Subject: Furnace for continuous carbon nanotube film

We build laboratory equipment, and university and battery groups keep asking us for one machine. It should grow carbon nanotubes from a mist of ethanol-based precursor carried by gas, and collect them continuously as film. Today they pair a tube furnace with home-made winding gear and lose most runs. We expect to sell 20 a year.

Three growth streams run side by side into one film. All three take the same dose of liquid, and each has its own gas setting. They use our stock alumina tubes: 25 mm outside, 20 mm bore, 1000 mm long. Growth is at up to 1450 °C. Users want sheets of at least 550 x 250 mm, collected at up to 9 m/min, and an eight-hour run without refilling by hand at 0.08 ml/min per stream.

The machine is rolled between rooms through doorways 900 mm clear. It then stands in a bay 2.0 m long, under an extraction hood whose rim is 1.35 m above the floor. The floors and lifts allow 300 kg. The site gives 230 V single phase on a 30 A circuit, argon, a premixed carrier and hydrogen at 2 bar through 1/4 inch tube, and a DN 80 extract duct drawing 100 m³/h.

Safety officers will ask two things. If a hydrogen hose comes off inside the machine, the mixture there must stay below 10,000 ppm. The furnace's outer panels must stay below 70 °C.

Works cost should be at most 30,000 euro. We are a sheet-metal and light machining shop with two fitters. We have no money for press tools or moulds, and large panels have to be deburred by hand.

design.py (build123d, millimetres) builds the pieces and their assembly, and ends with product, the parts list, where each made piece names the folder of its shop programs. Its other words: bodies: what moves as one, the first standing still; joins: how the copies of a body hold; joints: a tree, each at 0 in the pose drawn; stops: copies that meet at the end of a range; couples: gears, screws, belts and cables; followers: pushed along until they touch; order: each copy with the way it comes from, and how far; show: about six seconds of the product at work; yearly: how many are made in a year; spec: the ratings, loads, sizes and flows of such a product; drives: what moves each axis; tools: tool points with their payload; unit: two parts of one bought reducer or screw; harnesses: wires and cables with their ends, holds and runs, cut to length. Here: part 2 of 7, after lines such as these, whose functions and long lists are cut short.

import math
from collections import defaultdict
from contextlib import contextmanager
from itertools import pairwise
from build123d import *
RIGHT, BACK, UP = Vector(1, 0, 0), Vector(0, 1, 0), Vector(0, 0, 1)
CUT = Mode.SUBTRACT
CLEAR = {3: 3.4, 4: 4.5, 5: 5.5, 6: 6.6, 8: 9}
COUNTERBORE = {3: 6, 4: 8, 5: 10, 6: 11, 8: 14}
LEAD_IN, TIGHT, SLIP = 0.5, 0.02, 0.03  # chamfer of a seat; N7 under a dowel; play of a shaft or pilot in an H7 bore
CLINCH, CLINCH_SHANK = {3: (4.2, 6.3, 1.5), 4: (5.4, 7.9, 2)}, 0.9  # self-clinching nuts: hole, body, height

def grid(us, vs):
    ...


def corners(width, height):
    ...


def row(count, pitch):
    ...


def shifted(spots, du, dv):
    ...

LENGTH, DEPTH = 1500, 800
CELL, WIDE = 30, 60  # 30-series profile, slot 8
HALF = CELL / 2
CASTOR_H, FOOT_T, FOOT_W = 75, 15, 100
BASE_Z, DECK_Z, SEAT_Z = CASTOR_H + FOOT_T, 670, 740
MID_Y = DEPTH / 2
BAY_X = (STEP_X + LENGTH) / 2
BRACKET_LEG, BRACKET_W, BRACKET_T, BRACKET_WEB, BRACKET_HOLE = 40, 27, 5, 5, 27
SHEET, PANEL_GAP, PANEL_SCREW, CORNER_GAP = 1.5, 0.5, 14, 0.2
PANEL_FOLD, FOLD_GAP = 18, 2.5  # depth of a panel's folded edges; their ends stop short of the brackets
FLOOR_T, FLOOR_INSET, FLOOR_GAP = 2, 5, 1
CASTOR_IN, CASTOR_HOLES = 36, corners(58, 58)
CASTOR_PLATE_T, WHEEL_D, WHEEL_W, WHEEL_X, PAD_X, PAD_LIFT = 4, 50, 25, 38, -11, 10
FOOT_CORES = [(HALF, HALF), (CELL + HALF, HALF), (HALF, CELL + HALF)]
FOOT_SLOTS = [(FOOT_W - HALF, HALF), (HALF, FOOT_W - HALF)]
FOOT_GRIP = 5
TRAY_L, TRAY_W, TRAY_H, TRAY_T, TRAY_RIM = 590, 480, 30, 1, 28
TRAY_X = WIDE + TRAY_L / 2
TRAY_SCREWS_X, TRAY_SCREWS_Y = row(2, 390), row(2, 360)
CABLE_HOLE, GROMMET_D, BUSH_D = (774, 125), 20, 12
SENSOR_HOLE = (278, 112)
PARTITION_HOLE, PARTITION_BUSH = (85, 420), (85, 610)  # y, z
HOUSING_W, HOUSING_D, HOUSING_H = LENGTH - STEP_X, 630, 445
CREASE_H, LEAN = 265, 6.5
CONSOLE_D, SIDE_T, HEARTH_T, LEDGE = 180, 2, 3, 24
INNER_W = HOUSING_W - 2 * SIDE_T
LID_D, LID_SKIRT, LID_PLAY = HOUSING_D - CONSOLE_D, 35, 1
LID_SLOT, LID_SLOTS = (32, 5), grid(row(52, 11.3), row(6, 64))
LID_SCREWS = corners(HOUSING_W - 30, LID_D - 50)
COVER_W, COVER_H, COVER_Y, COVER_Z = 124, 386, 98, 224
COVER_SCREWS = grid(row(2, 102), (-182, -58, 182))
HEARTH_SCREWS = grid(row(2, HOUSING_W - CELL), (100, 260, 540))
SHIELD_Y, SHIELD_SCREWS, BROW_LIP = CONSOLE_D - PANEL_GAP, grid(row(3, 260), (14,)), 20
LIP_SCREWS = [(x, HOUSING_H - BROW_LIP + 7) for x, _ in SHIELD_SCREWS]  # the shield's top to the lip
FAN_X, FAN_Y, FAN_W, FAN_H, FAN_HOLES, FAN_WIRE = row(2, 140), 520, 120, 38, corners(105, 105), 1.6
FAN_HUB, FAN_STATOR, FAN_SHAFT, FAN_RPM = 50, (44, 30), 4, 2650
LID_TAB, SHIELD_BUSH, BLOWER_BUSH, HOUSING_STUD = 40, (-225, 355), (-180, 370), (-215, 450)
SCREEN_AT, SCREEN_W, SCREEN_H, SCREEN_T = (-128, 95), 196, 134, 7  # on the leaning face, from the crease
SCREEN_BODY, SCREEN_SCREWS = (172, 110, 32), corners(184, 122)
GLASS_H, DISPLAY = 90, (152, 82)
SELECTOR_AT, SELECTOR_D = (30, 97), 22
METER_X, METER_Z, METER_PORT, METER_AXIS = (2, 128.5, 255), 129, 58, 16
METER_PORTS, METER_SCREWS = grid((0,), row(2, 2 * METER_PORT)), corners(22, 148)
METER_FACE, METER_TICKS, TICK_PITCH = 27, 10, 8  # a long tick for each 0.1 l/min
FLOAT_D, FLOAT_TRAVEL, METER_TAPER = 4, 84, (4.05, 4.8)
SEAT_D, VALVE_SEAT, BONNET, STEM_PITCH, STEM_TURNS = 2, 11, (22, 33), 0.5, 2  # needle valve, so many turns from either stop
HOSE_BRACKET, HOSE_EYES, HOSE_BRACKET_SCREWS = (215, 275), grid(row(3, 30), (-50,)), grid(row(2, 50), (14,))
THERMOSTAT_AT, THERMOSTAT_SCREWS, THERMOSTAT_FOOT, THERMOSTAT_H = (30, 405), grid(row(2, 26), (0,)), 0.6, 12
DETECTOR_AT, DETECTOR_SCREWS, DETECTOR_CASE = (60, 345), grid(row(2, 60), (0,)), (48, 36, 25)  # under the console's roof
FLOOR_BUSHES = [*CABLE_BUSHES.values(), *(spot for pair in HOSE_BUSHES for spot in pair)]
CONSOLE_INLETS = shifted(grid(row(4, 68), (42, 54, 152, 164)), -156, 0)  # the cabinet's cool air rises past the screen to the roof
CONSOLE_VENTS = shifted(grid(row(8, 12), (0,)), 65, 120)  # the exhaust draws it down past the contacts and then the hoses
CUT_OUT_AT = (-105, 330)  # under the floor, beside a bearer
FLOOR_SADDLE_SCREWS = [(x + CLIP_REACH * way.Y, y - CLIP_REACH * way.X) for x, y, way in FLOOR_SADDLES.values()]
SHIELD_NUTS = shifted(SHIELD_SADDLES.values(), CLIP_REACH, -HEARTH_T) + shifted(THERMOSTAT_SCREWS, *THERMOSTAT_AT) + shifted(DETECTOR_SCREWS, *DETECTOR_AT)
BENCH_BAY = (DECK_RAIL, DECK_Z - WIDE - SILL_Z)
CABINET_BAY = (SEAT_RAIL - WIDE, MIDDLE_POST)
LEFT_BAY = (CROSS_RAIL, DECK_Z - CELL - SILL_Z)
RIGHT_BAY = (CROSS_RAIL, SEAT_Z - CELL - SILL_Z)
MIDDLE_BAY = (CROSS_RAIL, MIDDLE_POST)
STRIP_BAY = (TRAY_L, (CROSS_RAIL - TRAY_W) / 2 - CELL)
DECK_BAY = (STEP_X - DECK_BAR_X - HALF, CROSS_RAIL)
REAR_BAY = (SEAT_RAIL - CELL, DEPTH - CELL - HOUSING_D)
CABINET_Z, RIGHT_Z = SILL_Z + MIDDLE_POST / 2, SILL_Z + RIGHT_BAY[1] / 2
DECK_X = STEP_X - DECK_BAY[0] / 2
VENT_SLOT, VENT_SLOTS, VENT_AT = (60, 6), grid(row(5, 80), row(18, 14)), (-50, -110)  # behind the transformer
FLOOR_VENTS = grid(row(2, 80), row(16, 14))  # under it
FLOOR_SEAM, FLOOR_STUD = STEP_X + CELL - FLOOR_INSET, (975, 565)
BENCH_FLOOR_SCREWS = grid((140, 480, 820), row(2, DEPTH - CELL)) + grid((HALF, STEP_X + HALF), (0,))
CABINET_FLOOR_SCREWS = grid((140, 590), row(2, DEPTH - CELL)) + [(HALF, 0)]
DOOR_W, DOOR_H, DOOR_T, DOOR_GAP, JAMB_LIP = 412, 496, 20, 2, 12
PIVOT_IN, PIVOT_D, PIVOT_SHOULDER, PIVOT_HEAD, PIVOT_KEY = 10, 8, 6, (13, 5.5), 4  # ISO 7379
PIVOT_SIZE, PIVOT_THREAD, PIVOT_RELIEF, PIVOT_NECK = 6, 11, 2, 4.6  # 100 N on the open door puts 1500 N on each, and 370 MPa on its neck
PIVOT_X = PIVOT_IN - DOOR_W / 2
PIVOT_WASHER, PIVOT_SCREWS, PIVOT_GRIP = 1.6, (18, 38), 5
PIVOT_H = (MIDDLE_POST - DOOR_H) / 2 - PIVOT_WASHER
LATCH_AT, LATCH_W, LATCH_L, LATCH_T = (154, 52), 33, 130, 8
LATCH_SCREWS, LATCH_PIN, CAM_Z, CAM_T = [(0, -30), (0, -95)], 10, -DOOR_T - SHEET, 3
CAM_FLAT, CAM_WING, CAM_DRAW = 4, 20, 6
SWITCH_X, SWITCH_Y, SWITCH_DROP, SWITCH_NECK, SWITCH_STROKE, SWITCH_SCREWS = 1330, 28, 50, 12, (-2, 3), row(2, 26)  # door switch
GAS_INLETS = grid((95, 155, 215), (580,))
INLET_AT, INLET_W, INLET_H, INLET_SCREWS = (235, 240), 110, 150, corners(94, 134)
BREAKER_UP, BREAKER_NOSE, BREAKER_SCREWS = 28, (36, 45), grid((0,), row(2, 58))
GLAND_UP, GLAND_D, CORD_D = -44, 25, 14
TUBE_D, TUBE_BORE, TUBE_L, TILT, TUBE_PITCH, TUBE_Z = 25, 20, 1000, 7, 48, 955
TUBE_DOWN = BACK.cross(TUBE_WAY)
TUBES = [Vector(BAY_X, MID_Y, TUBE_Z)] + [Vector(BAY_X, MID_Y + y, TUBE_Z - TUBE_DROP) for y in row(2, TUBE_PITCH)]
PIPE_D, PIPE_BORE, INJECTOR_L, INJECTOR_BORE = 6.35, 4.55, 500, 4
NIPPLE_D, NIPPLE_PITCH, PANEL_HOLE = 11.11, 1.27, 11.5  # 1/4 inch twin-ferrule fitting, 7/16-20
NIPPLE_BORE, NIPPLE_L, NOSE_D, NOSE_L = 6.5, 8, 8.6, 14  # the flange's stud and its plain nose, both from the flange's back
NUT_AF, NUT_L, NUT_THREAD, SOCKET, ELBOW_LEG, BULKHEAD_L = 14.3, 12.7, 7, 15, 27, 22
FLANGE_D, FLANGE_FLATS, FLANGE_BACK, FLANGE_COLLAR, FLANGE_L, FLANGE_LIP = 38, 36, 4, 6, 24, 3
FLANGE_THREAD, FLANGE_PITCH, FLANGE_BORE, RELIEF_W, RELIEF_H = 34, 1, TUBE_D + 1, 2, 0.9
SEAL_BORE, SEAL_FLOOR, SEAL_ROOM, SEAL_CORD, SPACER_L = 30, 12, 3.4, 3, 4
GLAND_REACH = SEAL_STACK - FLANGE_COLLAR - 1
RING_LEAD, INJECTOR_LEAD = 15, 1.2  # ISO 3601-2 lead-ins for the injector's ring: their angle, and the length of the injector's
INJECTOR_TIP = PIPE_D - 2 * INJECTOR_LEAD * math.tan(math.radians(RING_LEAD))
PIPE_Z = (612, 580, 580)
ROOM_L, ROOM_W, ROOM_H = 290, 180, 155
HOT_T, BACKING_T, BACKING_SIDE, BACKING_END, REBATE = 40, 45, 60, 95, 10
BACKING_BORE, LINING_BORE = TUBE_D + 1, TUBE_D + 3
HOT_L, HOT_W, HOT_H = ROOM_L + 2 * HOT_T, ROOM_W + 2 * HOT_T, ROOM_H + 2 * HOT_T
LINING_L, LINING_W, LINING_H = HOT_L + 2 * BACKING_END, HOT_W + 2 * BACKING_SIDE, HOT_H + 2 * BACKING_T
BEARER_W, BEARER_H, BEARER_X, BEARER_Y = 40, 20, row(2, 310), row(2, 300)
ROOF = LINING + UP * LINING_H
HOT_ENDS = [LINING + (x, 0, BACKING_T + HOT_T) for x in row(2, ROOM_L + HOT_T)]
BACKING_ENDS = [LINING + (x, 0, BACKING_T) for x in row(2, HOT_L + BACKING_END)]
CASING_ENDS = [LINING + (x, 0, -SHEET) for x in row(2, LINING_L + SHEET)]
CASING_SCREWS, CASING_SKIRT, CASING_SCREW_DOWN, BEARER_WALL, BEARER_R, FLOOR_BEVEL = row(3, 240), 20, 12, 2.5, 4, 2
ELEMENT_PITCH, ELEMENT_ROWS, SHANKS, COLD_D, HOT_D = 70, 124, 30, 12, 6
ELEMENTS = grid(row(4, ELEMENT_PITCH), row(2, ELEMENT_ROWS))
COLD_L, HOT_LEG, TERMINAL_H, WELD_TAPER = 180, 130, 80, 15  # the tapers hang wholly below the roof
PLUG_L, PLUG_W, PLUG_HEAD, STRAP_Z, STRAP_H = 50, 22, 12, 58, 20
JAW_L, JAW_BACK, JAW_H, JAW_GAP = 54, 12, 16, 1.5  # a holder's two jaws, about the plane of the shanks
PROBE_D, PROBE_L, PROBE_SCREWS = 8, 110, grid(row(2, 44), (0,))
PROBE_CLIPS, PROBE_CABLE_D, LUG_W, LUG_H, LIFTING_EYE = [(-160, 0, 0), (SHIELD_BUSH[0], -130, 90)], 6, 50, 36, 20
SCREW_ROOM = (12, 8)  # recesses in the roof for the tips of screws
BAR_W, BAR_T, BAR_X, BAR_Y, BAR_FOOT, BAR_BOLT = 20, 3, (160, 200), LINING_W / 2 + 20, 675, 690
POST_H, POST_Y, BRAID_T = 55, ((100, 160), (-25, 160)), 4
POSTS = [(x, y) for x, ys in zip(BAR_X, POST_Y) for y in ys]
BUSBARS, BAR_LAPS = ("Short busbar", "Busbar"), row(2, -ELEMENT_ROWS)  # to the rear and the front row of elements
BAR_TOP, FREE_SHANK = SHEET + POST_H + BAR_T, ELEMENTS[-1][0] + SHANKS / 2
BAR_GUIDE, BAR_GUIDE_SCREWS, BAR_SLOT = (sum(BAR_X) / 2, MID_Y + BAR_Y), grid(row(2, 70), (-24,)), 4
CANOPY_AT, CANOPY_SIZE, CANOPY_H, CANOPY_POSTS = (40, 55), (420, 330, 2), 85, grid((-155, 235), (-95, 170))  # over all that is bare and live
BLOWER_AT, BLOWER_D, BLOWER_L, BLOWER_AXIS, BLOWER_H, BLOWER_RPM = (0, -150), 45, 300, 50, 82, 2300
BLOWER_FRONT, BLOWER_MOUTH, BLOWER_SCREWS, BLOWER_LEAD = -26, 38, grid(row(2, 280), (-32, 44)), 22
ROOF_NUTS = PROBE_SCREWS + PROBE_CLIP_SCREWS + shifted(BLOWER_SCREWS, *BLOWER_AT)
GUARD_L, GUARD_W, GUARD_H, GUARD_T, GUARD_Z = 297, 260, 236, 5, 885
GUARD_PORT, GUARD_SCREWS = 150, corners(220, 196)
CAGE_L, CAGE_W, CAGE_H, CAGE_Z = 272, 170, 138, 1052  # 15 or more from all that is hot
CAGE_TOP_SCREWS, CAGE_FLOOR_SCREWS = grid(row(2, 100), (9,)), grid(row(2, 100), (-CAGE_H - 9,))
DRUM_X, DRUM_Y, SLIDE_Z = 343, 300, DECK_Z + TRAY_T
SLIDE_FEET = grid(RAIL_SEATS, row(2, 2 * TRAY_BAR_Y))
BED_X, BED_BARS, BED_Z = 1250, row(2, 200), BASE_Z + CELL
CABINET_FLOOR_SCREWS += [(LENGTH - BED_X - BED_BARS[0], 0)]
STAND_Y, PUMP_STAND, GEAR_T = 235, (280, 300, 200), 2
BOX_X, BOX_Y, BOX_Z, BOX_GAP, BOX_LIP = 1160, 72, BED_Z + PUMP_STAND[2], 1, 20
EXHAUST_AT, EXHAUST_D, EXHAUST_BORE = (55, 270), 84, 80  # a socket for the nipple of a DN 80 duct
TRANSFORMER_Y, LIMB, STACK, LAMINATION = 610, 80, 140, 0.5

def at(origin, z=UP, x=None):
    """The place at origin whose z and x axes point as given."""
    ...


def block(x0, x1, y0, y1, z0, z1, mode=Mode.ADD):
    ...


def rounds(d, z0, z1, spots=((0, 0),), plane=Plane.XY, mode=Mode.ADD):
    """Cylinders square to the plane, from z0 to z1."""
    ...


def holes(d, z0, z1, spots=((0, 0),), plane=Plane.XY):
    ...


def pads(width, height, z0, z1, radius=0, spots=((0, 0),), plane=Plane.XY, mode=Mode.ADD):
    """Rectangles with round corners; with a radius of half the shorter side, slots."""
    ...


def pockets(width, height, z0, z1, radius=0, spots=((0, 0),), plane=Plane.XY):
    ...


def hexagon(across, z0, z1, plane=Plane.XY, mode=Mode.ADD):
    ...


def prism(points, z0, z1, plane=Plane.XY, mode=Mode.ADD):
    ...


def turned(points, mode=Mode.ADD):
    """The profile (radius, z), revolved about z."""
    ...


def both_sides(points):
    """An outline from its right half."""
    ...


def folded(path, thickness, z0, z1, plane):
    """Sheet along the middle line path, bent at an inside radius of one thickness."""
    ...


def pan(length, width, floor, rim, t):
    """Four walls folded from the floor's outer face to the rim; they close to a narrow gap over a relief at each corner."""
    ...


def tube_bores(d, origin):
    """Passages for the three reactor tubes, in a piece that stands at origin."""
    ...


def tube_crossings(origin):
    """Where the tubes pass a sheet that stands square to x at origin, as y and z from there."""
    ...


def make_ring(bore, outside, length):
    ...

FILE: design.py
def make_foot_plate():
    """Symmetric about its diagonal, so that it serves all four corners."""
    with BuildPart() as plate:
        prism([(0, 0, 2), (FOOT_W, 0, 2), (FOOT_W, FOOT_W / 2, 2), (FOOT_W / 2, FOOT_W, 2), (0, FOOT_W, 2)], 0, FOOT_T)
        for d, spots in ((8, FOOT_CORES), (6, FOOT_SLOTS)):
            holes(CLEAR[d], 0, FOOT_T, spots)
            holes(COUNTERBORE[d], 0, FOOT_T - FOOT_GRIP, spots)
        holes(6, 0, FOOT_T, shifted(CASTOR_HOLES, CASTOR_IN, CASTOR_IN))
    return plate.part


def make_castor_plate():
    with BuildPart() as plate:
        pads(70, 70, CASTOR_H - CASTOR_PLATE_T, CASTOR_H, 6)
        rounds(52, 66, CASTOR_H)
        holes(CLEAR[6], 66, CASTOR_H, CASTOR_HOLES)
        holes(16.1, 66, CASTOR_H)
        holes(25, 71, CASTOR_H)
    return plate.part


def make_castor_body():
    with BuildPart() as body:
        rounds(64, 14, 65.9, [(PAD_X / 2, 0)])
        fillet(body.edges().filter_by(GeomType.CIRCLE), 7)
        prism([(5, 14), (50, 14, 9), (50, 40, 12), (32, 64, 10), (5, 64)], -20, 20, Plane.XZ)
        holes(WHEEL_D + 3, -WHEEL_W / 2 - 0.5, WHEEL_W / 2 + 0.5, [(WHEEL_X, WHEEL_D / 2)], Plane.XZ)
        rounds(8, -22, 22, [(WHEEL_X, WHEEL_D / 2)], Plane.XZ)
        pockets(40, 24, -35, 35, 5, [(PAD_X / 2, 46)], Plane.XZ)  # windows for the thumbwheel
        holes(48, 34, 58, [(PAD_X, 0)])
        holes(48, 14, 10 + PAD_LIFT, [(PAD_X, 0)])
        holes(12.1, 14, 62, [(PAD_X, 0)])
        turned([(0, 65), (8, 65), (8, 71.1), (12, 71.1), (12, 74), (0, 74)])  # king pin
    return body.part


def make_castor_wheel():
    with BuildPart() as wheel:
        turned([(4.05, -WHEEL_W / 2), (WHEEL_D / 2, -WHEEL_W / 2, 4), (WHEEL_D / 2, WHEEL_W / 2, 4), (4.05, WHEEL_W / 2)])
    return wheel.part


def make_castor_pad():
    with BuildPart() as pad:
        turned([(0, 0), (23, 0, 2), (23, 10, 2), (6, 10), (6, 51), (0, 51)])
    return pad.part


def make_castor_thumbwheel():
    with BuildPart() as wheel:
        with BuildSketch(Plane.XY.offset(34)):
            Circle(23)
            with PolarLocations(24, 12):
                Circle(3.5, mode=CUT)
            Circle(6.05, mode=CUT)
        extrude(amount=13)
    return wheel.part


# ---- Panels: z outward from the outer face


def panel_screws(width, height):
    return corners(width - 2 * PANEL_SCREW, height - 2 * PANEL_SCREW)


def panel(width, height, folds=(RIGHT, BACK)):
    """It is screwed at its corners only; between them, the pairs of edges that face these ways are folded in for stiffness."""
    size, mid = Vector(width, height), SHEET / 2
    with BuildPart() as sheet:
        pads(width - 2 * PANEL_GAP, height - 2 * PANEL_GAP, -SHEET, 0, 2)
        for way in folds:
            flat, section = Plane((0, 0, 0), way, UP), Plane((0, 0, 0), way, way.cross(UP))
            edge, end = size.dot(way) / 2 - PANEL_GAP, abs(size.dot(flat.y_dir)) / 2 - BRACKET_LEG - FOLD_GAP
            pockets(4 * SHEET, 2 * end, -SHEET, 0, 0, grid((-edge, edge), (0,)), flat)
            pockets(6 * SHEET, SHEET, -SHEET, 0, mid, corners(2 * edge, 2 * end + SHEET), flat)  # bend reliefs
            folded(both_sides([(edge - mid, -PANEL_FOLD), (edge - mid, -mid)]), SHEET, -end, end, section)
        holes(CLEAR[5], -SHEET, 0, panel_screws(width, height))
    return sheet.part


def make_bench_panel():
    return panel(*BENCH_BAY)


def make_left_panel():
    return panel(*LEFT_BAY)


def make_deck_strip():
    return panel(*STRIP_BAY, folds=[BACK])


def make_front_strip():
    with BuildPart() as sheet:
        add(make_deck_strip())
        holes(BUSH_D, -SHEET, 0, [(SENSOR_HOLE[0] - TRAY_X, SENSOR_HOLE[1] - CELL - STRIP_BAY[1] / 2)])
    return sheet.part


def make_rear_deck():
    return panel(*REAR_BAY)


def make_deck_plate():
    with BuildPart() as sheet:
        add(panel(*DECK_BAY))
        holes(GROMMET_D, -SHEET, 0, [(CABLE_HOLE[0] - DECK_X, CABLE_HOLE[1] - MID_Y)])
    return sheet.part


def make_partition():
    with BuildPart() as sheet:
        add(panel(*MIDDLE_BAY))
        for d, (y, z) in ((GROMMET_D, PARTITION_HOLE), (BUSH_D, PARTITION_BUSH)):
            holes(d, -SHEET, 0, [(y - MID_Y, z - CABINET_Z)])
    return sheet.part


def make_vent_panel():
    with BuildPart() as sheet:
        add(panel(*CABINET_BAY))
        pockets(*VENT_SLOT, -SHEET, 0, VENT_SLOT[1] / 2, shifted(VENT_SLOTS, *VENT_AT))
        holes(EXHAUST_D + 3, -SHEET, 0, [(BAY_X - BOX_X - EXHAUST_AT[0], BOX_Z + EXHAUST_AT[1] - CABINET_Z)])
    return sheet.part


def make_right_panel():
    ports = GAS_INLETS + [(tube.Y, z) for tube, z in zip(TUBES, PIPE_Z)]
    u, v = INLET_AT[0] - MID_Y, INLET_AT[1] - RIGHT_Z
    with BuildPart() as sheet:
        add(panel(*RIGHT_BAY))
        holes(PANEL_HOLE, -SHEET, 0, [(y - MID_Y, z - RIGHT_Z) for y, z in ports])  # 1/4 inch bulkhead unions
        pockets(INLET_W - 34, INLET_H - 8, -SHEET, 0, 4, [(u, v)])
        holes(CLINCH[3][0], -SHEET, 0, shifted(INLET_SCREWS, u, v))
    return sheet.part


def make_inlet_plate():
    with BuildPart() as plate:
        pads(INLET_W, INLET_H, -SHEET, 0, 6)
        holes(CLEAR[3], -SHEET, 0, INLET_SCREWS + [(u, v + BREAKER_UP) for u, v in BREAKER_SCREWS])
        pockets(BREAKER_NOSE[0] + 1, BREAKER_NOSE[1] + 1, -SHEET, 0, 0, [(0, BREAKER_UP)])
        holes(GLAND_D + 0.5, -SHEET, 0, [(0, GLAND_UP)])
    return plate.part


def floor_sheet(length, screws):
    """Hangs under the bottom rails, too close round the foot plates for a finger; x from the frame's end"""
    edge, long, short = MID_Y - FLOOR_INSET, FOOT_W + FLOOR_GAP, (FOOT_W + FLOOR_GAP) / 2
    half = [(FLOOR_INSET, MID_Y - long), (short, MID_Y - long, 2), (long, MID_Y - short, 2), (long, edge), (length - PANEL_GAP, edge)]
    with BuildPart() as sheet:
        prism(half + [(x, -y, *rest) for x, y, *rest in reversed(half)], 0, FLOOR_T)
        holes(CLEAR[6], 0, FLOOR_T, screws)
    return sheet.part


def make_bench_floor():
    return floor_sheet(FLOOR_SEAM, BENCH_FLOOR_SCREWS)


def make_cabinet_floor():
    with BuildPart() as sheet:
        add(floor_sheet(LENGTH - FLOOR_SEAM, CABINET_FLOOR_SCREWS))
        pockets(*VENT_SLOT, 0, FLOOR_T, VENT_SLOT[1] / 2, shifted(FLOOR_VENTS, LENGTH - BED_X, MID_Y - TRANSFORMER_Y))
    return sheet.part


def make_tray():
    """Its origin is level with the deck; the slide stands on its two rims."""
    t = TRAY_T
    wall, end = (TRAY_W - t) / 2, TRAY_L / 2 - t - CORNER_GAP
    with BuildPart() as tray:
        pan(TRAY_L, TRAY_W, -TRAY_H, -t, t)
        for side in (1, -1):
            folded([(side * wall, -HALF), (side * wall, t / 2), (side * (TRAY_W / 2 + TRAY_RIM), t / 2)], t, -end, end, Plane.YZ)
        holes(CLEAR[6], -TRAY_W, TRAY_W, grid(TRAY_SCREWS_X, (-HALF,)), Plane.XZ)
        holes(CLEAR[6], -TRAY_L, TRAY_L, grid(TRAY_SCREWS_Y, (-HALF,)), Plane.YZ)
        holes(CLEAR[8], 0, t, [(DRUM_X - TRAY_X + u, v) for u, v in SLIDE_FEET])
    return tray.part


# ---- Door


def make_door_surround():
    """The door shuts on the jamb's lip, behind which the cam turns, and opens against the far edge."""
    edge, mid = DOOR_W / 2 + DOOR_GAP, SHEET / 2
    jamb = DOOR_H / 2 + DOOR_GAP - SHEET
    with BuildPart() as sheet:
        add(panel(*CABINET_BAY, folds=[RIGHT]))
        block(-edge, edge + 2 * SHEET, -jamb - SHEET, jamb + SHEET, -SHEET, 0, CUT)
        pockets(6 * SHEET, SHEET, -SHEET, 0, mid, grid((edge,), row(2, 2 * jamb + SHEET)))  # bend reliefs
        folded([(edge + 10, -mid), (edge + mid, -mid), (edge + mid, -DOOR_T - mid), (edge - JAMB_LIP, -DOOR_T - mid)], SHEET, -jamb, jamb, Plane.XZ)
    return sheet.part


def make_door():
    with BuildPart() as door:
        pan(DOOR_W, DOOR_H, 0, -DOOR_T, SHEET)
        holes(PIVOT_D + 0.4, -DOOR_H, DOOR_H, [(PIVOT_X, -PIVOT_IN)], Plane.XZ)
        holes(22.5, -SHEET, 0, [LATCH_AT])
        holes(CLEAR[4], -SHEET, 0, shifted(LATCH_SCREWS, *LATCH_AT))
    return door.part


def make_pivot_block():
    """One of its two tapped holes serves below the door, the other above"""
    with BuildPart() as pivot:
        pads(56, 24, 0, PIVOT_H, 2, [(19, 0)])
        holes(PIVOT_SIZE, 0, PIVOT_H, grid((0,), row(2, 2 * (HALF - PIVOT_IN))))
        holes(CLEAR[6], 0, PIVOT_H, grid(PIVOT_SCREWS, (0,)))
        holes(COUNTERBORE[6], PIVOT_GRIP, PIVOT_H, grid(PIVOT_SCREWS, (0,)))
    return pivot.part


def make_pivot_pin():
    """A shoulder screw; the key goes in along the door's fold"""
    r, neck, head, top = PIVOT_D / 2, PIVOT_NECK / 2, PIVOT_HEAD[0] / 2, PIVOT_SHOULDER + PIVOT_HEAD[1]
    with BuildPart() as pin:
        turned([(0, -PIVOT_THREAD), (neck, -PIVOT_THREAD), (PIVOT_SIZE / 2, 0.7 - PIVOT_THREAD), (PIVOT_SIZE / 2, -PIVOT_RELIEF), (neck, -PIVOT_RELIEF),
                (neck, 0), (r, 0), (r, PIVOT_SHOULDER), (head, PIVOT_SHOULDER), (head, top - LEAD_IN), (head - LEAD_IN, top), (0, top)])
        hexagon(PIVOT_KEY, top - 3.3, top, mode=CUT)
    return pin.part


def make_latch_body():
    """Swing handle: its origin is on the spindle's axis in the door's face."""
    with BuildPart() as body:
        pads(LATCH_W, LATCH_L, 0, LATCH_T, LATCH_W / 2, [(0, (LATCH_W - LATCH_L) / 2)])
        fillet(body.edges().group_by(Axis.Z)[-1], 3)
        pockets(22, 114, 6, LATCH_T, 11, [(0, -46)])
        rounds(22, CAM_Z + 0.1, 0)
        holes(12.1, CAM_Z, LATCH_T)
        holes(4, 0, 5.5, LATCH_SCREWS)
    return body.part


def make_latch_spindle():
    with BuildPart() as spindle:
        turned([(0, CAM_Z), (6, CAM_Z), (6, 6.1), (10, 6.1), (10, 14, 1.5), (0, 14)])
        pads(8, 8, CAM_Z - CAM_T + 0.2, CAM_Z)
        holes(5, CAM_Z - CAM_T, CAM_Z + 8)
        block(-3.1, 3.1, -11, 4.5, 6.5, 14, CUT)
        rounds(3, -4, 4, [(0, LATCH_PIN)], Plane.YZ)
    return spindle.part


def make_latch_lever():
    with BuildPart() as lever:
        prism(both_sides([(10, -11, 3), (10, -102, 9.5)]), 6.1, 14)
        fillet(lever.edges().group_by(Axis.Z)[-1], 1.5)
        pads(18, 6, -3, 3, 3, [(-6, LATCH_PIN)], Plane.YZ)
        holes(3.1, -3, 3, [(0, LATCH_PIN)], Plane.YZ)
        holes(15, 12, 14, [(0, -88)])  # lock barrel
        pockets(2, 8, 9, 12, 0, [(0, -88)])
    return lever.part


def make_latch_cam():
    """Its wing reaches behind the jamb's lip while the switch still holds the door ajar, and draws it in."""
    reach, tip = DOOR_W / 2 - LATCH_AT[0], CAM_FLAT + CAM_WING
    with BuildPart() as cam:
        prism([(-10, -10, 6), (reach, -10, 6), (reach, CAM_FLAT), (10, CAM_FLAT), (10, 10, 4), (-10, 10, 6)], -CAM_T, 0)
        prism([(CAM_FLAT, 0), (tip, -CAM_DRAW), (tip, -CAM_DRAW - CAM_T), (CAM_FLAT, -CAM_T)], reach - 2 * JAMB_LIP, reach, Plane.YZ)
        pockets(8.1, 8.1, -CAM_T, 0)
    return cam.part


def make_switch_bracket():
    """It hangs under the rail over the door; y from the frame's front face"""
    mid = GEAR_T / 2
    with BuildPart() as bracket:
        folded([(4, -mid), (SWITCH_Y + mid, -mid), (SWITCH_Y + mid, -SWITCH_DROP - 14)], GEAR_T, -25, 25, Plane.YZ)
        holes(CLEAR[6], -GEAR_T, 0, grid(SWITCH_SCREWS, (HALF,)))
        holes(SWITCH_NECK + 0.5, -SWITCH_Y - GEAR_T, -SWITCH_Y, [(0, -SWITCH_DROP)], Plane.XZ)
    return bracket.part


def make_door_switch():
    """Its origin is on the back of the bracket"""
    with BuildPart() as switch:
        pads(49, 18, -26, 0, 2)
        rounds(SWITCH_NECK, 0, 16)
        holes(8.1, -4, 16)
    return switch.part


def make_switch_plunger():
    tip = SWITCH_Y + GEAR_T - SHEET
    with BuildPart() as plunger:
        turned([(0, -2), (4, -2), (4, tip, 3), (0, tip)])
    return plunger.part


# ---- Furnace housing

LEAN_OUT = Vector(0, -math.cos(math.radians(LEAN)), math.sin(math.radians(LEAN)))
CONSOLE = Plane(Vector(0, SHEET / 2, CREASE_H) + LEAN_OUT * (SHEET / 2), RIGHT, LEAN_OUT)
BROW = (HOUSING_H - SHEET / 2 - CREASE_H) * math.tan(math.radians(LEAN))


def make_housing_floor():
    with BuildPart() as floor:
        block(-INNER_W / 2, INNER_W / 2, SHEET, HOUSING_D - SHEET, 0, HEARTH_T)
        holes(CLEAR[6], 0, HEARTH_T, HEARTH_SCREWS)
        holes(CLEAR[5], 0, HEARTH_T, [(x, MID_Y + y) for x, y in grid(BEARER_X, BEARER_Y)])
        holes(FAN_W - 5, 0, HEARTH_T, grid(FAN_X, (FAN_Y,)))
        holes(4, 0, HEARTH_T, [(x + u, FAN_Y + v) for x in FAN_X for u, v in FAN_HOLES])
        holes(4, 0, HEARTH_T, [(x, SHIELD_Y + y) for x, y in SHIELD_SCREWS])
        holes(BUSH_D, 0, HEARTH_T, FLOOR_BUSHES)
        holes(4, 0, HEARTH_T, shifted(HOSE_BRACKET_SCREWS, *HOSE_BRACKET))
        pockets(84, 22, 0, HEARTH_T, 11, [BAR_GUIDE])
        holes(4, 0, HEARTH_T, shifted(BAR_GUIDE_SCREWS, *BAR_GUIDE))
        holes(3, 0, HEARTH_T, FLOOR_SADDLE_SCREWS + shifted(THERMOSTAT_SCREWS, *CUT_OUT_AT))
        pockets(*VENT_SLOT, 0, HEARTH_T, VENT_SLOT[1] / 2, CONSOLE_INLETS)
        pockets(*reversed(VENT_SLOT), 0, HEARTH_T, VENT_SLOT[1] / 2, CONSOLE_VENTS)
    return floor.part


def make_housing_front():
    mid, top = SHEET / 2, HOUSING_H - SHEET / 2
    path = [(mid, 0), (mid, CREASE_H), (mid + BROW, top), (SHIELD_Y - mid, top), (SHIELD_Y - mid, HOUSING_H - BROW_LIP)]
    with BuildPart() as front:
        folded(path, SHEET, -INNER_W / 2, INNER_W / 2, Plane.YZ)
        holes(CLINCH[3][0], -SHIELD_Y, SHEET - SHIELD_Y, LIP_SCREWS, Plane.XZ)
        holes(PANEL_HOLE, -SHEET, 0, grid(METER_X, (METER_Z - METER_PORT, METER_Z + METER_PORT)), Plane.XZ)
        pockets(SCREEN_BODY[0] + 1, SCREEN_BODY[1] + 1, -3, 1, 2, [SCREEN_AT], CONSOLE)
        holes(CLEAR[3], -3, 1, shifted(SCREEN_SCREWS, *SCREEN_AT), CONSOLE)
        holes(SELECTOR_D + 0.3, -3, 1, [SELECTOR_AT], CONSOLE)  # 22 mm control device
    return front.part


def housing_side(inward):
    """Its origin is the lower front corner of its outer face; inward is 1 on the left and -1 on the right."""
    t, under = inward * SIDE_T, HOUSING_H - SHEET
    bend = under - 2 * SIDE_T
    tabs = [(x + inward * HOUSING_W / 2, CONSOLE_D + LID_D / 2 + y) for x, y in LID_SCREWS if x * inward < 0]
    with BuildPart() as side:
        prism([(0, 0), (HOUSING_D, 0), (HOUSING_D, bend), (SHIELD_Y, bend), (SHIELD_Y, HOUSING_H), (BROW, HOUSING_H, 2 * SHEET), (0, CREASE_H)], 0, t, Plane.YZ)
        for _, y in tabs:  # they carry the lid
            folded([(t / 2, bend - 10), (t / 2, under - SIDE_T / 2), (inward * LEDGE, under - SIDE_T / 2)], SIDE_T, -y - LID_TAB / 2, LID_TAB / 2 - y, Plane.XZ)
            pockets(SIDE_T, 3 * SIDE_T, 0, t, SIDE_T / 2, [(y + u, bend) for u in row(2, LID_TAB + SIDE_T)], Plane.YZ)
        holes(CLINCH[4][0], bend, under, tabs)
        pockets(COVER_W - 40, COVER_H - 40, 0, t, 8, [(COVER_Y, COVER_Z)], Plane.YZ)
        holes(CLINCH[4][0], 0, t, shifted(COVER_SCREWS, COVER_Y, COVER_Z), Plane.YZ)
        holes(TUBE_D + 5, 0, t, tube_crossings(Vector(BAY_X - inward * HOUSING_W / 2, 0, SEAT_Z)), Plane.YZ)
    return side.part


def make_housing_left():
    with BuildPart() as side:
        add(housing_side(1))
        holes(CLINCH[4][0], 0, SIDE_T, [(MID_Y + u, GUARD_Z - SEAT_Z + v) for u, v in GUARD_SCREWS], Plane.YZ)
    return side.part


def make_housing_right():
    with BuildPart() as side:
        add(housing_side(-1))
        holes(CLINCH[4][0], -SIDE_T, 0, [(MID_Y + u, CAGE_Z - SEAT_Z + v) for u, v in CAGE_TOP_SCREWS + CAGE_FLOOR_SCREWS], Plane.YZ)
    return side.part


def make_housing_back():
    with BuildPart() as back:
        block(-INNER_W / 2, INNER_W / 2, -SHEET, 0, 0, HOUSING_H - SHEET - 2 * SIDE_T)
    return back.part


def make_heat_shield():
    mid = SHEET / 2
    with BuildPart() as shield:
        block(1 - INNER_W / 2, INNER_W / 2 - 1, 0, SHEET, 2 * SHEET, HOUSING_H - HEARTH_T - 2)
        folded([(mid, 20), (mid, mid), (LEDGE, mid)], SHEET, CELL - INNER_W / 2, INNER_W / 2 - CELL, Plane.YZ)
        pockets(SHEET, 3 * SHEET, -SHEET, 0, mid, grid(row(2, INNER_W - 2 * CELL + SHEET), (2 * SHEET,)), Plane.XZ)
        holes(CLEAR[4], 0, SHEET, SHIELD_SCREWS)
        holes(CLEAR[3], -SHEET, 0, shifted(LIP_SCREWS, 0, -HEARTH_T), Plane.XZ)
        holes(BUSH_D, -SHEET, 0, [SHIELD_BUSH, BLOWER_BUSH], Plane.XZ)
        holes(CLINCH[3][0], -SHEET, 0, SHIELD_NUTS, Plane.XZ)
    return shield.part


def make_thermostat():
    with BuildPart() as thermostat:
        pads(34, 10, 0, THERMOSTAT_FOOT, 5)
        turned([(0, 0), (8.5, 0), (8.5, 4), (8, 4), (8, THERMOSTAT_H, 1), (0, THERMOSTAT_H)])
        holes(CLEAR[3], 0, THERMOSTAT_FOOT, THERMOSTAT_SCREWS)
    return thermostat.part


def make_console_detector():
    width, height, depth = DETECTOR_CASE
    with BuildPart() as detector:
        pads(70, 12, 0, SHEET, 6)
        pads(width, height, 0, depth, 4)
        holes(14, depth - 2, depth)  # its sintered window
        holes(CLEAR[3], 0, SHEET, DETECTOR_SCREWS)
    return detector.part


def make_hose_bracket():
    """It hangs under the housing and carries the metered hoses over the pump"""
    mid, (x, z) = SHEET / 2, HOSE_EYES[-1]
    with BuildPart() as bracket:
        folded([(LEDGE, -mid), (mid, -mid), (mid, z - BUSH_D)], SHEET, -x - BUSH_D, x + BUSH_D, Plane.YZ)
        holes(CLEAR[4], -SHEET, 0, HOSE_BRACKET_SCREWS)
        holes(BUSH_D, -SHEET, 0, HOSE_EYES, Plane.XZ)
    return bracket.part


def make_lid():
    """Its origin is the middle of its underside; it has no skirt toward the console."""
    with BuildPart() as lid:
        pan(HOUSING_W + 2 * (SHEET + LID_PLAY), LID_D + 2 * (SHEET + LID_PLAY), SHEET, SHEET - LID_SKIRT, SHEET)
        split(bisect_by=Plane.XZ, keep=Keep.BOTTOM)
        extrude(lid.faces().sort_by(Axis.Y)[0], LID_D / 2 - SHEET)
        pockets(LID_SLOT[1], LID_SLOT[0], 0, SHEET, LID_SLOT[1] / 2, LID_SLOTS)
        holes(CLEAR[4] + LID_PLAY, 0, SHEET, LID_SCREWS)
    return lid.part


def make_service_cover():
    with BuildPart() as cover:
        pads(COVER_W, COVER_H, 0, SHEET, 10)
        holes(CLEAR[4], 0, SHEET, COVER_SCREWS)
    return cover.part


def make_fan():
    """Frame, struts and stator"""
    with BuildPart() as fan:
        pads(FAN_W, FAN_W, 0, FAN_H, 6)
        holes(FAN_W - 5, 0, FAN_H)
        holes(CLEAR[4], 0, FAN_H, FAN_HOLES)
        pads(FAN_W - 2, 5, 0, 3)
        pads(5, FAN_W - 2, 0, 3)
        rounds(FAN_HUB, 0, 3)
        rounds(FAN_STATOR[0], 0, FAN_STATOR[1])
        holes(FAN_SHAFT + 0.05, 0, FAN_H)
        holes(2 * FAN_SHAFT, 0, 3)
    return fan.part


def make_fan_rotor():
    """It turns clockwise as seen from above, and blows upward"""
    with BuildPart() as rotor:
        rounds(FAN_HUB, 4, FAN_H - 3)
        with PolarLocations(38, 5), Locations(Pos(Z=FAN_H / 2) * Rot(X=40)):
            Box(33, 30, 1.5)
        holes(FAN_STATOR[0] + 1, 0, FAN_STATOR[1] + 0.2)
        rounds(FAN_SHAFT, 1, FAN_H - 3)
        rounds(2 * FAN_SHAFT - 1, 1, 2.9)
    return rotor.part


def make_fan_guard():
    with BuildPart() as guard:
        with BuildSketch():
            for radius in range(58, 9, -8):
                Circle(radius)
                Circle(radius - FAN_WIRE, mode=CUT)
            with PolarLocations(0, 2, 45, 180):
                Rectangle(math.dist(FAN_HOLES[0], FAN_HOLES[-1]), 2 * FAN_WIRE)
        extrude(amount=-FAN_WIRE)
        rounds(9, -FAN_WIRE, 0, FAN_HOLES)
        holes(CLEAR[4], -FAN_WIRE, 0, FAN_HOLES)
    return guard.part


def make_touch_panel():
    with BuildPart() as case:
        pads(SCREEN_W, SCREEN_H, 0, SCREEN_T, 3)
        chamfer(case.edges().group_by(Axis.Z)[-1], 1)
        pads(*SCREEN_BODY[:2], -SCREEN_BODY[2], 0, 3)
        pockets(SCREEN_W - 4, GLASS_H, SCREEN_T - 1, SCREEN_T)
        holes(3, 0, 5.5, SCREEN_SCREWS)
    return case.part


def make_touch_glass():
    with BuildPart() as glass:
        pads(SCREEN_W - 4, GLASS_H, SCREEN_T - 1, SCREEN_T)
        pockets(*DISPLAY, SCREEN_T - 1, SCREEN_T)
    return glass.part


def make_display():
    with BuildPart() as display:
        pads(*DISPLAY, SCREEN_T - 1, SCREEN_T - 0.2)
    return display.part


def make_selector_body():
    with BuildPart() as body:
        turned([(0, -18), (SELECTOR_D / 2, -18), (SELECTOR_D / 2, 0), (15, 0), (15, 8, 2), (11.6, 8), (11.6, 2), (0, 2)])
    return body.part


def make_selector_knob():
    with BuildPart() as knob:
        turned([(0, 2.1), (11.5, 2.1), (11.5, 12, 1.5), (0, 12)])
        pads(7, 23, 11, 24, 3)
        fillet(knob.edges().group_by(Axis.Z)[-1], 1.5)
    return knob.part


def make_selector_contacts():
    with BuildPart() as contacts:
        pads(30, 40, -45, 0, 3)
        holes(SELECTOR_D, -18, 0)
    return contacts.part


def make_flowmeter_frame():
    """Its origin is its middle on the panel's face; gas enters by the lower stud."""
    inlet, outlet = METER_PORTS[:1], METER_PORTS[1:]
    with BuildPart() as frame:
        pads(26, 150, 0, 3)
        pads(32, 10, 0, 3, 3, grid((0,), row(2, 148)))
        rounds(6, 3, 5, METER_SCREWS)
        for x, y in METER_SCREWS:
            hexagon(2.5, 3.5, 5, Plane((x, y, 0)), CUT)
        pads(24, 24, 3, 28, 4, METER_PORTS)
        rounds(16, 28, BONNET[1], METER_PORTS)
        rounds(NIPPLE_D, -BULKHEAD_L, 0, METER_PORTS)
        holes(4, -BULKHEAD_L, VALVE_SEAT - 3, inlet)
        holes(SEAT_D, 0, VALVE_SEAT, inlet)
        holes(6, VALVE_SEAT, BONNET[0], inlet)
        holes(5, *BONNET, inlet)
        holes(4, -BULKHEAD_L, METER_AXIS + 3, outlet)
        holes(3.5, -METER_PORT, METER_PORT, [(0, METER_AXIS)], Plane.XZ)
        holes(10, 8 - METER_PORT, METER_PORT - 8, [(0, METER_AXIS)], Plane.XZ)
        pads(0.8, 8, METER_AXIS - 1.9, METER_AXIS + 1.9, 0, grid((0,), row(2, FLOAT_TRAVEL + FLOAT_D + 8)))  # float stops
    return frame.part

def make_flowmeter_glass():
    half = METER_PORT - 12
    with BuildPart() as glass:
        prism(both_sides([(11, 3), (11, METER_FACE, 6)]), -half, half, Plane.XZ)
        with Locations(at((0, 0, METER_AXIS), BACK)):
            Cylinder(5, 2 * half + 8)
            Cone(METER_TAPER[0] / 2, METER_TAPER[1] / 2, 2 * half + 8, mode=CUT)
        for length, count in ((8, METER_TICKS), (4, METER_TICKS - 1)):
            pockets(length, 0.5, METER_FACE - 0.3, METER_FACE, 0, grid((0,), row(count, TICK_PITCH)))
    return glass.part


def make_flowmeter_float():
    with BuildPart() as ball:
        Sphere(FLOAT_D / 2)
    return ball.part


def make_flowmeter_knob():
    lift = STEM_TURNS * STEM_PITCH
    seat, collar = VALVE_SEAT + lift, BONNET[0] - lift
    needle = [(0, seat - 3), (SEAT_D, seat + 3), (SEAT_D, collar - 1.5), (2.9, collar - 1.5), (2.9, collar), (2.5, collar)]
    with BuildPart() as knob:
        turned([*needle, (2.5, 37), (7.5, 37), (7.5, 50, 1.5), (0, 50)])
        with Locations((0, 0, 44)), PolarLocations(8, 12):
            Cylinder(1, 16, mode=CUT)
    return knob.part


# ---- Hot chamber


def make_casing():
    mid = SHEET / 2
    with BuildPart() as casing:
        folded(both_sides([(LINING_W / 2 + mid, LINING_H - CASING_SCREW_DOWN / 2), (LINING_W / 2 + mid, -mid)]), SHEET, -LINING_L / 2, LINING_L / 2, Plane.YZ)
        holes(3, -LINING_W, LINING_W, grid(CASING_SCREWS, (LINING_H - CASING_SCREW_DOWN,)), Plane.XZ)  # tapped: the boards pass no nut
    return casing.part


def bored_wall(thickness, width, height, bore, origin):
    with BuildPart() as wall:
        pads(thickness, width, 0, height)
        tube_bores(bore, origin)
    return wall.part


def casing_end(origin):
    """With a lug for a sling."""
    half, top = LINING_W / 2 + SHEET, LINING_H + SHEET
    with BuildPart() as end:
        prism(both_sides([(half, 0), (half, top), (LUG_W / 2, top, 5), (LUG_W / 2, top + LUG_H, 15)]), -SHEET / 2, SHEET / 2, Plane.YZ)
        holes(LIFTING_EYE, -SHEET, SHEET, [(0, top + LUG_H - LIFTING_EYE)], Plane.YZ)
        holes(TUBE_D + 7, -SHEET, SHEET, tube_crossings(origin), Plane.YZ)
    return end.part


def make_casing_outlet_end():
    return casing_end(CASING_ENDS[0])


def make_casing_inlet_end():
    return casing_end(CASING_ENDS[1])


def make_casing_bearer():
    with BuildPart() as bearer:
        pads(BEARER_W, BEARER_H, 10 - LINING_W / 2, LINING_W / 2 - 10, BEARER_R, [(0, BEARER_H / 2)], Plane.XZ)
        pockets(BEARER_W - 2 * BEARER_WALL, BEARER_H - 2 * BEARER_WALL, -LINING_W / 2, LINING_W / 2, BEARER_R - BEARER_WALL, [(0, BEARER_H / 2)], Plane.XZ)
        holes(5, 0, BEARER_H / 2, grid((0,), BEARER_Y))
    return bearer.part


def make_casing_lid():
    mid = SHEET / 2
    side = LINING_W / 2 + SHEET + mid
    with BuildPart() as lid:
        folded(both_sides([(side, -CASING_SKIRT), (side, mid)]), SHEET, -LINING_L / 2, LINING_L / 2, Plane.YZ)
        holes(CLEAR[3], -LINING_W, LINING_W, grid(CASING_SCREWS, (-CASING_SCREW_DOWN,)), Plane.XZ)
        pockets(ROOM_L, PLUG_W + 26, 0, SHEET, 6, grid((0,), row(2, ELEMENT_ROWS)))
        holes(PROBE_D + 2, 0, SHEET)
        holes(CLINCH[3][0], 0, SHEET, ROOF_NUTS)
        holes(5, 0, SHEET, POSTS + CANOPY_POSTS)
    return lid.part


def board(length, width, height):
    with BuildPart() as slab:
        pads(length, width, 0, height)
    return slab.part


def roof_board(length, width, height):
    with BuildPart() as roof:
        pads(length, width, 0, height)
        pockets(PLUG_L + 0.4, PLUG_W + 0.4, 0, height, 8.2, ELEMENTS)
        holes(PROBE_D + 0.5, 0, height)
    return roof.part


def make_backing_floor():
    with BuildPart() as slab:
        pads(LINING_L, LINING_W, 0, BACKING_T)
        chamfer(slab.edges().filter_by(Axis.X).group_by(Axis.Z)[0], FLOOR_BEVEL)  # clears the casing's bends
    return slab.part


def make_backing_side():
    return board(LINING_L, BACKING_SIDE, HOT_H)


def backing_end(origin):
    """The tubes lie in the bottom of its bores, and slide there as they grow by 5."""
    return bored_wall(BACKING_END, HOT_W, HOT_H, BACKING_BORE, origin + TUBE_DOWN * ((BACKING_BORE - TUBE_D) / 2))


def make_backing_outlet_end():
    return backing_end(BACKING_ENDS[0])


def make_backing_inlet_end():
    return backing_end(BACKING_ENDS[1])


def make_backing_roof():
    with BuildPart() as roof:
        add(roof_board(LINING_L, LINING_W, BACKING_T))
        holes(SCREW_ROOM[0], BACKING_T - CASING_SKIRT, BACKING_T, grid(CASING_SCREWS, row(2, LINING_W)))
        holes(SCREW_ROOM[1], BACKING_T - 4, BACKING_T, ROOF_NUTS)
    return roof.part


def make_lining_floor():
    return board(HOT_L, HOT_W, HOT_T)


def make_lining_side():
    return board(ROOM_L + 2 * REBATE, HOT_T, ROOM_H)


def lining_end(origin, inward):
    with BuildPart() as end:
        add(bored_wall(HOT_T, HOT_W, ROOM_H, LINING_BORE, origin))
        pockets(REBATE, HOT_T, 0, ROOM_H, 0, grid((inward * (HOT_T - REBATE) / 2,), row(2, ROOM_W + HOT_T)))
    return end.part


def make_lining_outlet_end():
    return lining_end(HOT_ENDS[0], 1)


def make_lining_inlet_end():
    return lining_end(HOT_ENDS[1], -1)


def make_lining_roof():
    return roof_board(HOT_L, HOT_W, HOT_T)


def make_element_plug():
    """Its origin, like the element's, is level with the top of the lining."""
    with BuildPart() as plug:
        pads(PLUG_L, PLUG_W, -HOT_T - BACKING_T, 0, 8)
        pads(PLUG_L + 12, PLUG_W + 12, 0, PLUG_HEAD, 4)
        holes(COLD_D + 0.5, -HOT_T - BACKING_T, PLUG_HEAD, grid(row(2, SHANKS), (0,)))
    return plug.part


def make_heating_element():
    neck = TERMINAL_H - COLD_L
    turn = neck - HOT_LEG + (SHANKS + HOT_D) / 2
    with BuildPart() as element:
        with BuildSketch(Plane.XY.offset(turn)), Locations((SHANKS / 2, 0)):
            Circle(HOT_D / 2)
        revolve(axis=Axis((0, 0, turn), BACK), revolution_arc=180)
        rounds(HOT_D, turn, neck, grid(row(2, SHANKS), (0,)))
        rounds(COLD_D, neck + WELD_TAPER, TERMINAL_H, grid(row(2, SHANKS), (0,)))
        with Locations(*[(x, 0, neck + WELD_TAPER / 2) for x in row(2, SHANKS)]):
            Cone(HOT_D / 2, COLD_D / 2, WELD_TAPER)
    return element.part


def make_element_holder():
    """One of two like jaws; a bolt between the shanks draws them shut, and the element hangs by them."""
    with BuildPart() as jaw:
        prism(both_sides([(JAW_L / 2, 0, 3), (JAW_L / 2, JAW_H, 3)]), JAW_GAP / 2, JAW_BACK, Plane.XZ)
        holes(COLD_D, 0, JAW_H, grid(row(2, SHANKS), (0,)))
        holes(CLEAR[4], 0, JAW_BACK, [(0, JAW_H / 2)], Plane.XZ)
    return jaw.part


def make_strap(span):
    """Aluminium braid with a springy C-clamp at each end."""
    clips = grid(row(2, span), (0,))
    with BuildPart() as strap:
        pads(span, BRAID_T, 0, STRAP_H)
        rounds(COLD_D + 7, 0, STRAP_H, clips)
        holes(COLD_D, 0, STRAP_H, clips)
        pockets(8, 5, 0, STRAP_H, 0, grid(row(2, span + COLD_D + 4), (0,)))
    return strap.part


def make_lead_strap(span):
    """The same braid, with a lug for the busbar at one end."""
    lug = BAR_TOP - STRAP_Z
    with BuildPart() as strap:
        block(0, span + BAR_W / 2, -9, 9, lug, lug + BRAID_T)
        rounds(COLD_D + 7, 0, STRAP_H)
        holes(COLD_D, 0, STRAP_H)
        pockets(8, 5, 0, STRAP_H, 0, [(-COLD_D / 2 - 2, 0)])
        holes(CLEAR[6], 0, STRAP_H, [(span, 0)])
    return strap.part


def busbar(k):
    """From its row of elements it runs over the casing and down its back; 124 A in 60 mm2."""
    level = BAR_TOP - BAR_T / 2
    with BuildPart() as bar:
        folded([(BAR_LAPS[k] - 12, level), (BAR_Y, level), (BAR_Y, BAR_FOOT - ROOF.Z)], BAR_T, -BAR_W / 2, BAR_W / 2, Plane.YZ)
        holes(CLEAR[6], 0, BAR_TOP, [(0, BAR_LAPS[k])])
        holes(CLEAR[5], 0, BAR_TOP, grid((0,), POST_Y[k]))
        holes(CLEAR[8], -BAR_Y - BAR_T, 0, [(0, BAR_BOLT - ROOF.Z)], Plane.XZ)
    return bar.part


def make_short_busbar():
    """It ends at the rear row, so that the front row's braid passes 100 clear of it."""
    return busbar(0)


def make_busbar():
    return busbar(1)


def make_insulating_post():
    with BuildPart() as post:
        turned([(0, 0), (10, 0), (10, 8), (7.5, 11), (7.5, POST_H - 11), (10, POST_H - 8), (10, POST_H), (0, POST_H)])
        holes(5, 0, 11)
        holes(5, POST_H - 11, POST_H)
    return post.part


def make_busbar_guide():
    """It keeps both bars off the edge of the floor's opening."""
    with BuildPart() as guide:
        pads(100, 50, -BAR_T, 0, 5, [(0, -9)])
        pockets(BAR_W + BAR_SLOT, BAR_SLOT, -BAR_T, 0, BAR_SLOT / 2, [(x - BAR_GUIDE[0], 0) for x in BAR_X])
        holes(CLEAR[4], -BAR_T, 0, BAR_GUIDE_SCREWS)
    return guide.part


def make_canopy_post():
    with BuildPart() as post:
        hexagon(8, 0, CANOPY_H)
        holes(5, 0, 11)
        holes(5, CANOPY_H - 11, CANOPY_H)
    return post.part


def make_terminal_canopy():
    """It catches what falls through the lid's slots, and stays when the lid is off; it keeps the blower's air on the straps."""
    length, width, thickness = CANOPY_SIZE
    with BuildPart() as canopy:
        pads(length, width, 0, thickness, 10, [CANOPY_AT])
        holes(CLEAR[5], 0, thickness, CANOPY_POSTS)
    return canopy.part


def make_blower():
    """It draws from the front and blows backward under its closed top; its origin is under the rotor's middle."""
    inside, top, tongue, axis = BLOWER_L / 2 + 1, BLOWER_H - 1, BLOWER_D / 2 + 2.5, [(0, BLOWER_AXIS)]
    with BuildPart() as blower:
        block(-inside - SHEET, inside + SHEET, BLOWER_FRONT - 12, BLOWER_MOUTH + 12, 0, SHEET)
        for side in (1, -1):
            block(side * inside, side * (inside + SHEET), BLOWER_FRONT, BLOWER_MOUTH, 0, BLOWER_H)
        folded([(-tongue, BLOWER_AXIS + 8), (-tongue, top - 13), (13 - tongue, top), (BLOWER_MOUTH, top)], 1, -inside, inside, Plane.YZ)
        folded([(tongue, 0), (tongue, BLOWER_AXIS), (BLOWER_MOUTH, BLOWER_AXIS)], 1, -inside, inside, Plane.YZ)
        pads(-2 * BLOWER_FRONT, 66, -inside - 54, -inside, 4, [(0, BLOWER_AXIS - 3)], Plane.YZ)  # motor
        rounds(20, inside, inside + 10, axis, Plane.YZ)  # bearing
        holes(FAN_SHAFT + 0.05, -inside - 8, inside + 8, axis, Plane.YZ)
        holes(CLEAR[3], 0, SHEET, BLOWER_SCREWS)
    return blower.part


def make_blower_rotor():
    half = BLOWER_L / 2
    with BuildPart() as rotor:
        with PolarLocations(BLOWER_D / 2 - 3, 16), Locations(Rot(Z=30)):
            Box(5, 0.6, BLOWER_L)
        for side in (1, -1):
            rounds(BLOWER_D, side * (half - 1), side * half)
            rounds(FAN_SHAFT, side * half, side * (half + 8.9))
    return rotor.part


def make_thermocouple():
    with BuildPart() as probe:
        turned([(0, -PROBE_L), (PROBE_D / 2, -PROBE_L, 3), (PROBE_D / 2, 0), (7, 0), (7, 16), (16, 16), (16, 28), (0, 28)])
        pads(56, 18, 0, 3, 9)
        holes(CLEAR[3], 0, 3, PROBE_SCREWS)
        rounds(7, 28, 34, grid(row(2, 18), (0,)))
    return probe.part


# ---- Reactor and feed


def make_reactor_tube():
    return make_ring(TUBE_BORE, TUBE_D, TUBE_L)


def make_injector():
    """Its cold end is tapered to less than the bore of the O-ring that is pushed over it."""
    bore, r = INJECTOR_BORE / 2, PIPE_D / 2
    with BuildPart() as injector:
        turned([(bore, 0), (r, 0), (r, INJECTOR_L - INJECTOR_LEAD), (INJECTOR_TIP / 2, INJECTOR_L), (bore, INJECTOR_L)])
    return injector.part


def make_flange_body():
    """Quick coupling for a 25 mm furnace tube; its origin is where the tube ends."""
    r, thread, bore, seal, neck = FLANGE_D / 2, FLANGE_THREAD / 2, NIPPLE_BORE / 2, SEAL_BORE / 2, -FLANGE_COLLAR - RELIEF_W
    stud = NIPPLE_D / 2
    with BuildPart() as body:
        turned([(bore, FLANGE_BACK), (r - 1, FLANGE_BACK), (r, FLANGE_BACK - 1), (r, -FLANGE_COLLAR), (thread - RELIEF_H, -FLANGE_COLLAR),
                (thread - RELIEF_H, neck), (thread, neck), (thread, 0.7 - FLANGE_L), (thread - 0.7, -FLANGE_L), (seal + LEAD_IN, -FLANGE_L),
                (seal, 1.2 - FLANGE_L), (seal, -SEAL_FLOOR), (FLANGE_BORE / 2, -SEAL_FLOOR), (FLANGE_BORE / 2, 0), (bore, 0)])
        turned(shifted([(bore, 0), (stud - RELIEF_H, 0), (stud - RELIEF_H, RELIEF_W), (stud, RELIEF_W), (stud, NIPPLE_L - 0.8),
                        (NOSE_D / 2, NIPPLE_L), (NOSE_D / 2, NOSE_L), (bore, NOSE_L)], 0, FLANGE_BACK))
        pockets(r, FLANGE_D, -FLANGE_COLLAR, FLANGE_BACK, 0, grid(row(2, FLANGE_FLATS + r), (0,)))
    return body.part


def make_flange_nut():
    """Knurled outside; its origin is the face that presses the seals."""
    r, bore, thread, core = FLANGE_D / 2, FLANGE_BORE / 2, FLANGE_THREAD / 2, (FLANGE_THREAD - FLANGE_PITCH) / 2
    with BuildPart() as nut:
        turned([(bore, 0), (bore, -FLANGE_LIP), (r - 1, -FLANGE_LIP), (r, 1 - FLANGE_LIP), (r, GLAND_REACH - LEAD_IN), (r - LEAD_IN, GLAND_REACH),
                (thread, GLAND_REACH), (thread, RELIEF_W), (core, RELIEF_W), (core, 0)])
    return nut.part


def make_seal_spacer():
    return make_ring(FLANGE_BORE, SEAL_BORE - 0.1, SPACER_L)


def make_o_ring(inside, outside, cord):
    """It seals between these two diameters."""
    with BuildPart() as ring:
        Torus((inside + outside) / 4, cord / 2)
    return ring.part


def make_tube_nut():
    """With its ferrules; its origin is the threaded mouth."""
    with BuildPart() as nut:
        hexagon(NUT_AF, 0, NUT_L - 2.5)
        rounds(NUT_AF - 1.5, 0, NUT_L)
        holes(NIPPLE_D, 0, NUT_THREAD)
        holes(PIPE_D, 0, NUT_L)
    return nut.part


def nutted_end(reach, plane=Plane.XY):
    """A fitting's leg with its nut, which ends at reach."""
    rounds(NIPPLE_D - 1, 0, reach, plane=plane)
    hexagon(NUT_AF, reach - NUT_L, reach - 2.5, plane)
    rounds(NUT_AF - 1.5, reach - 2.5, reach, plane=plane)
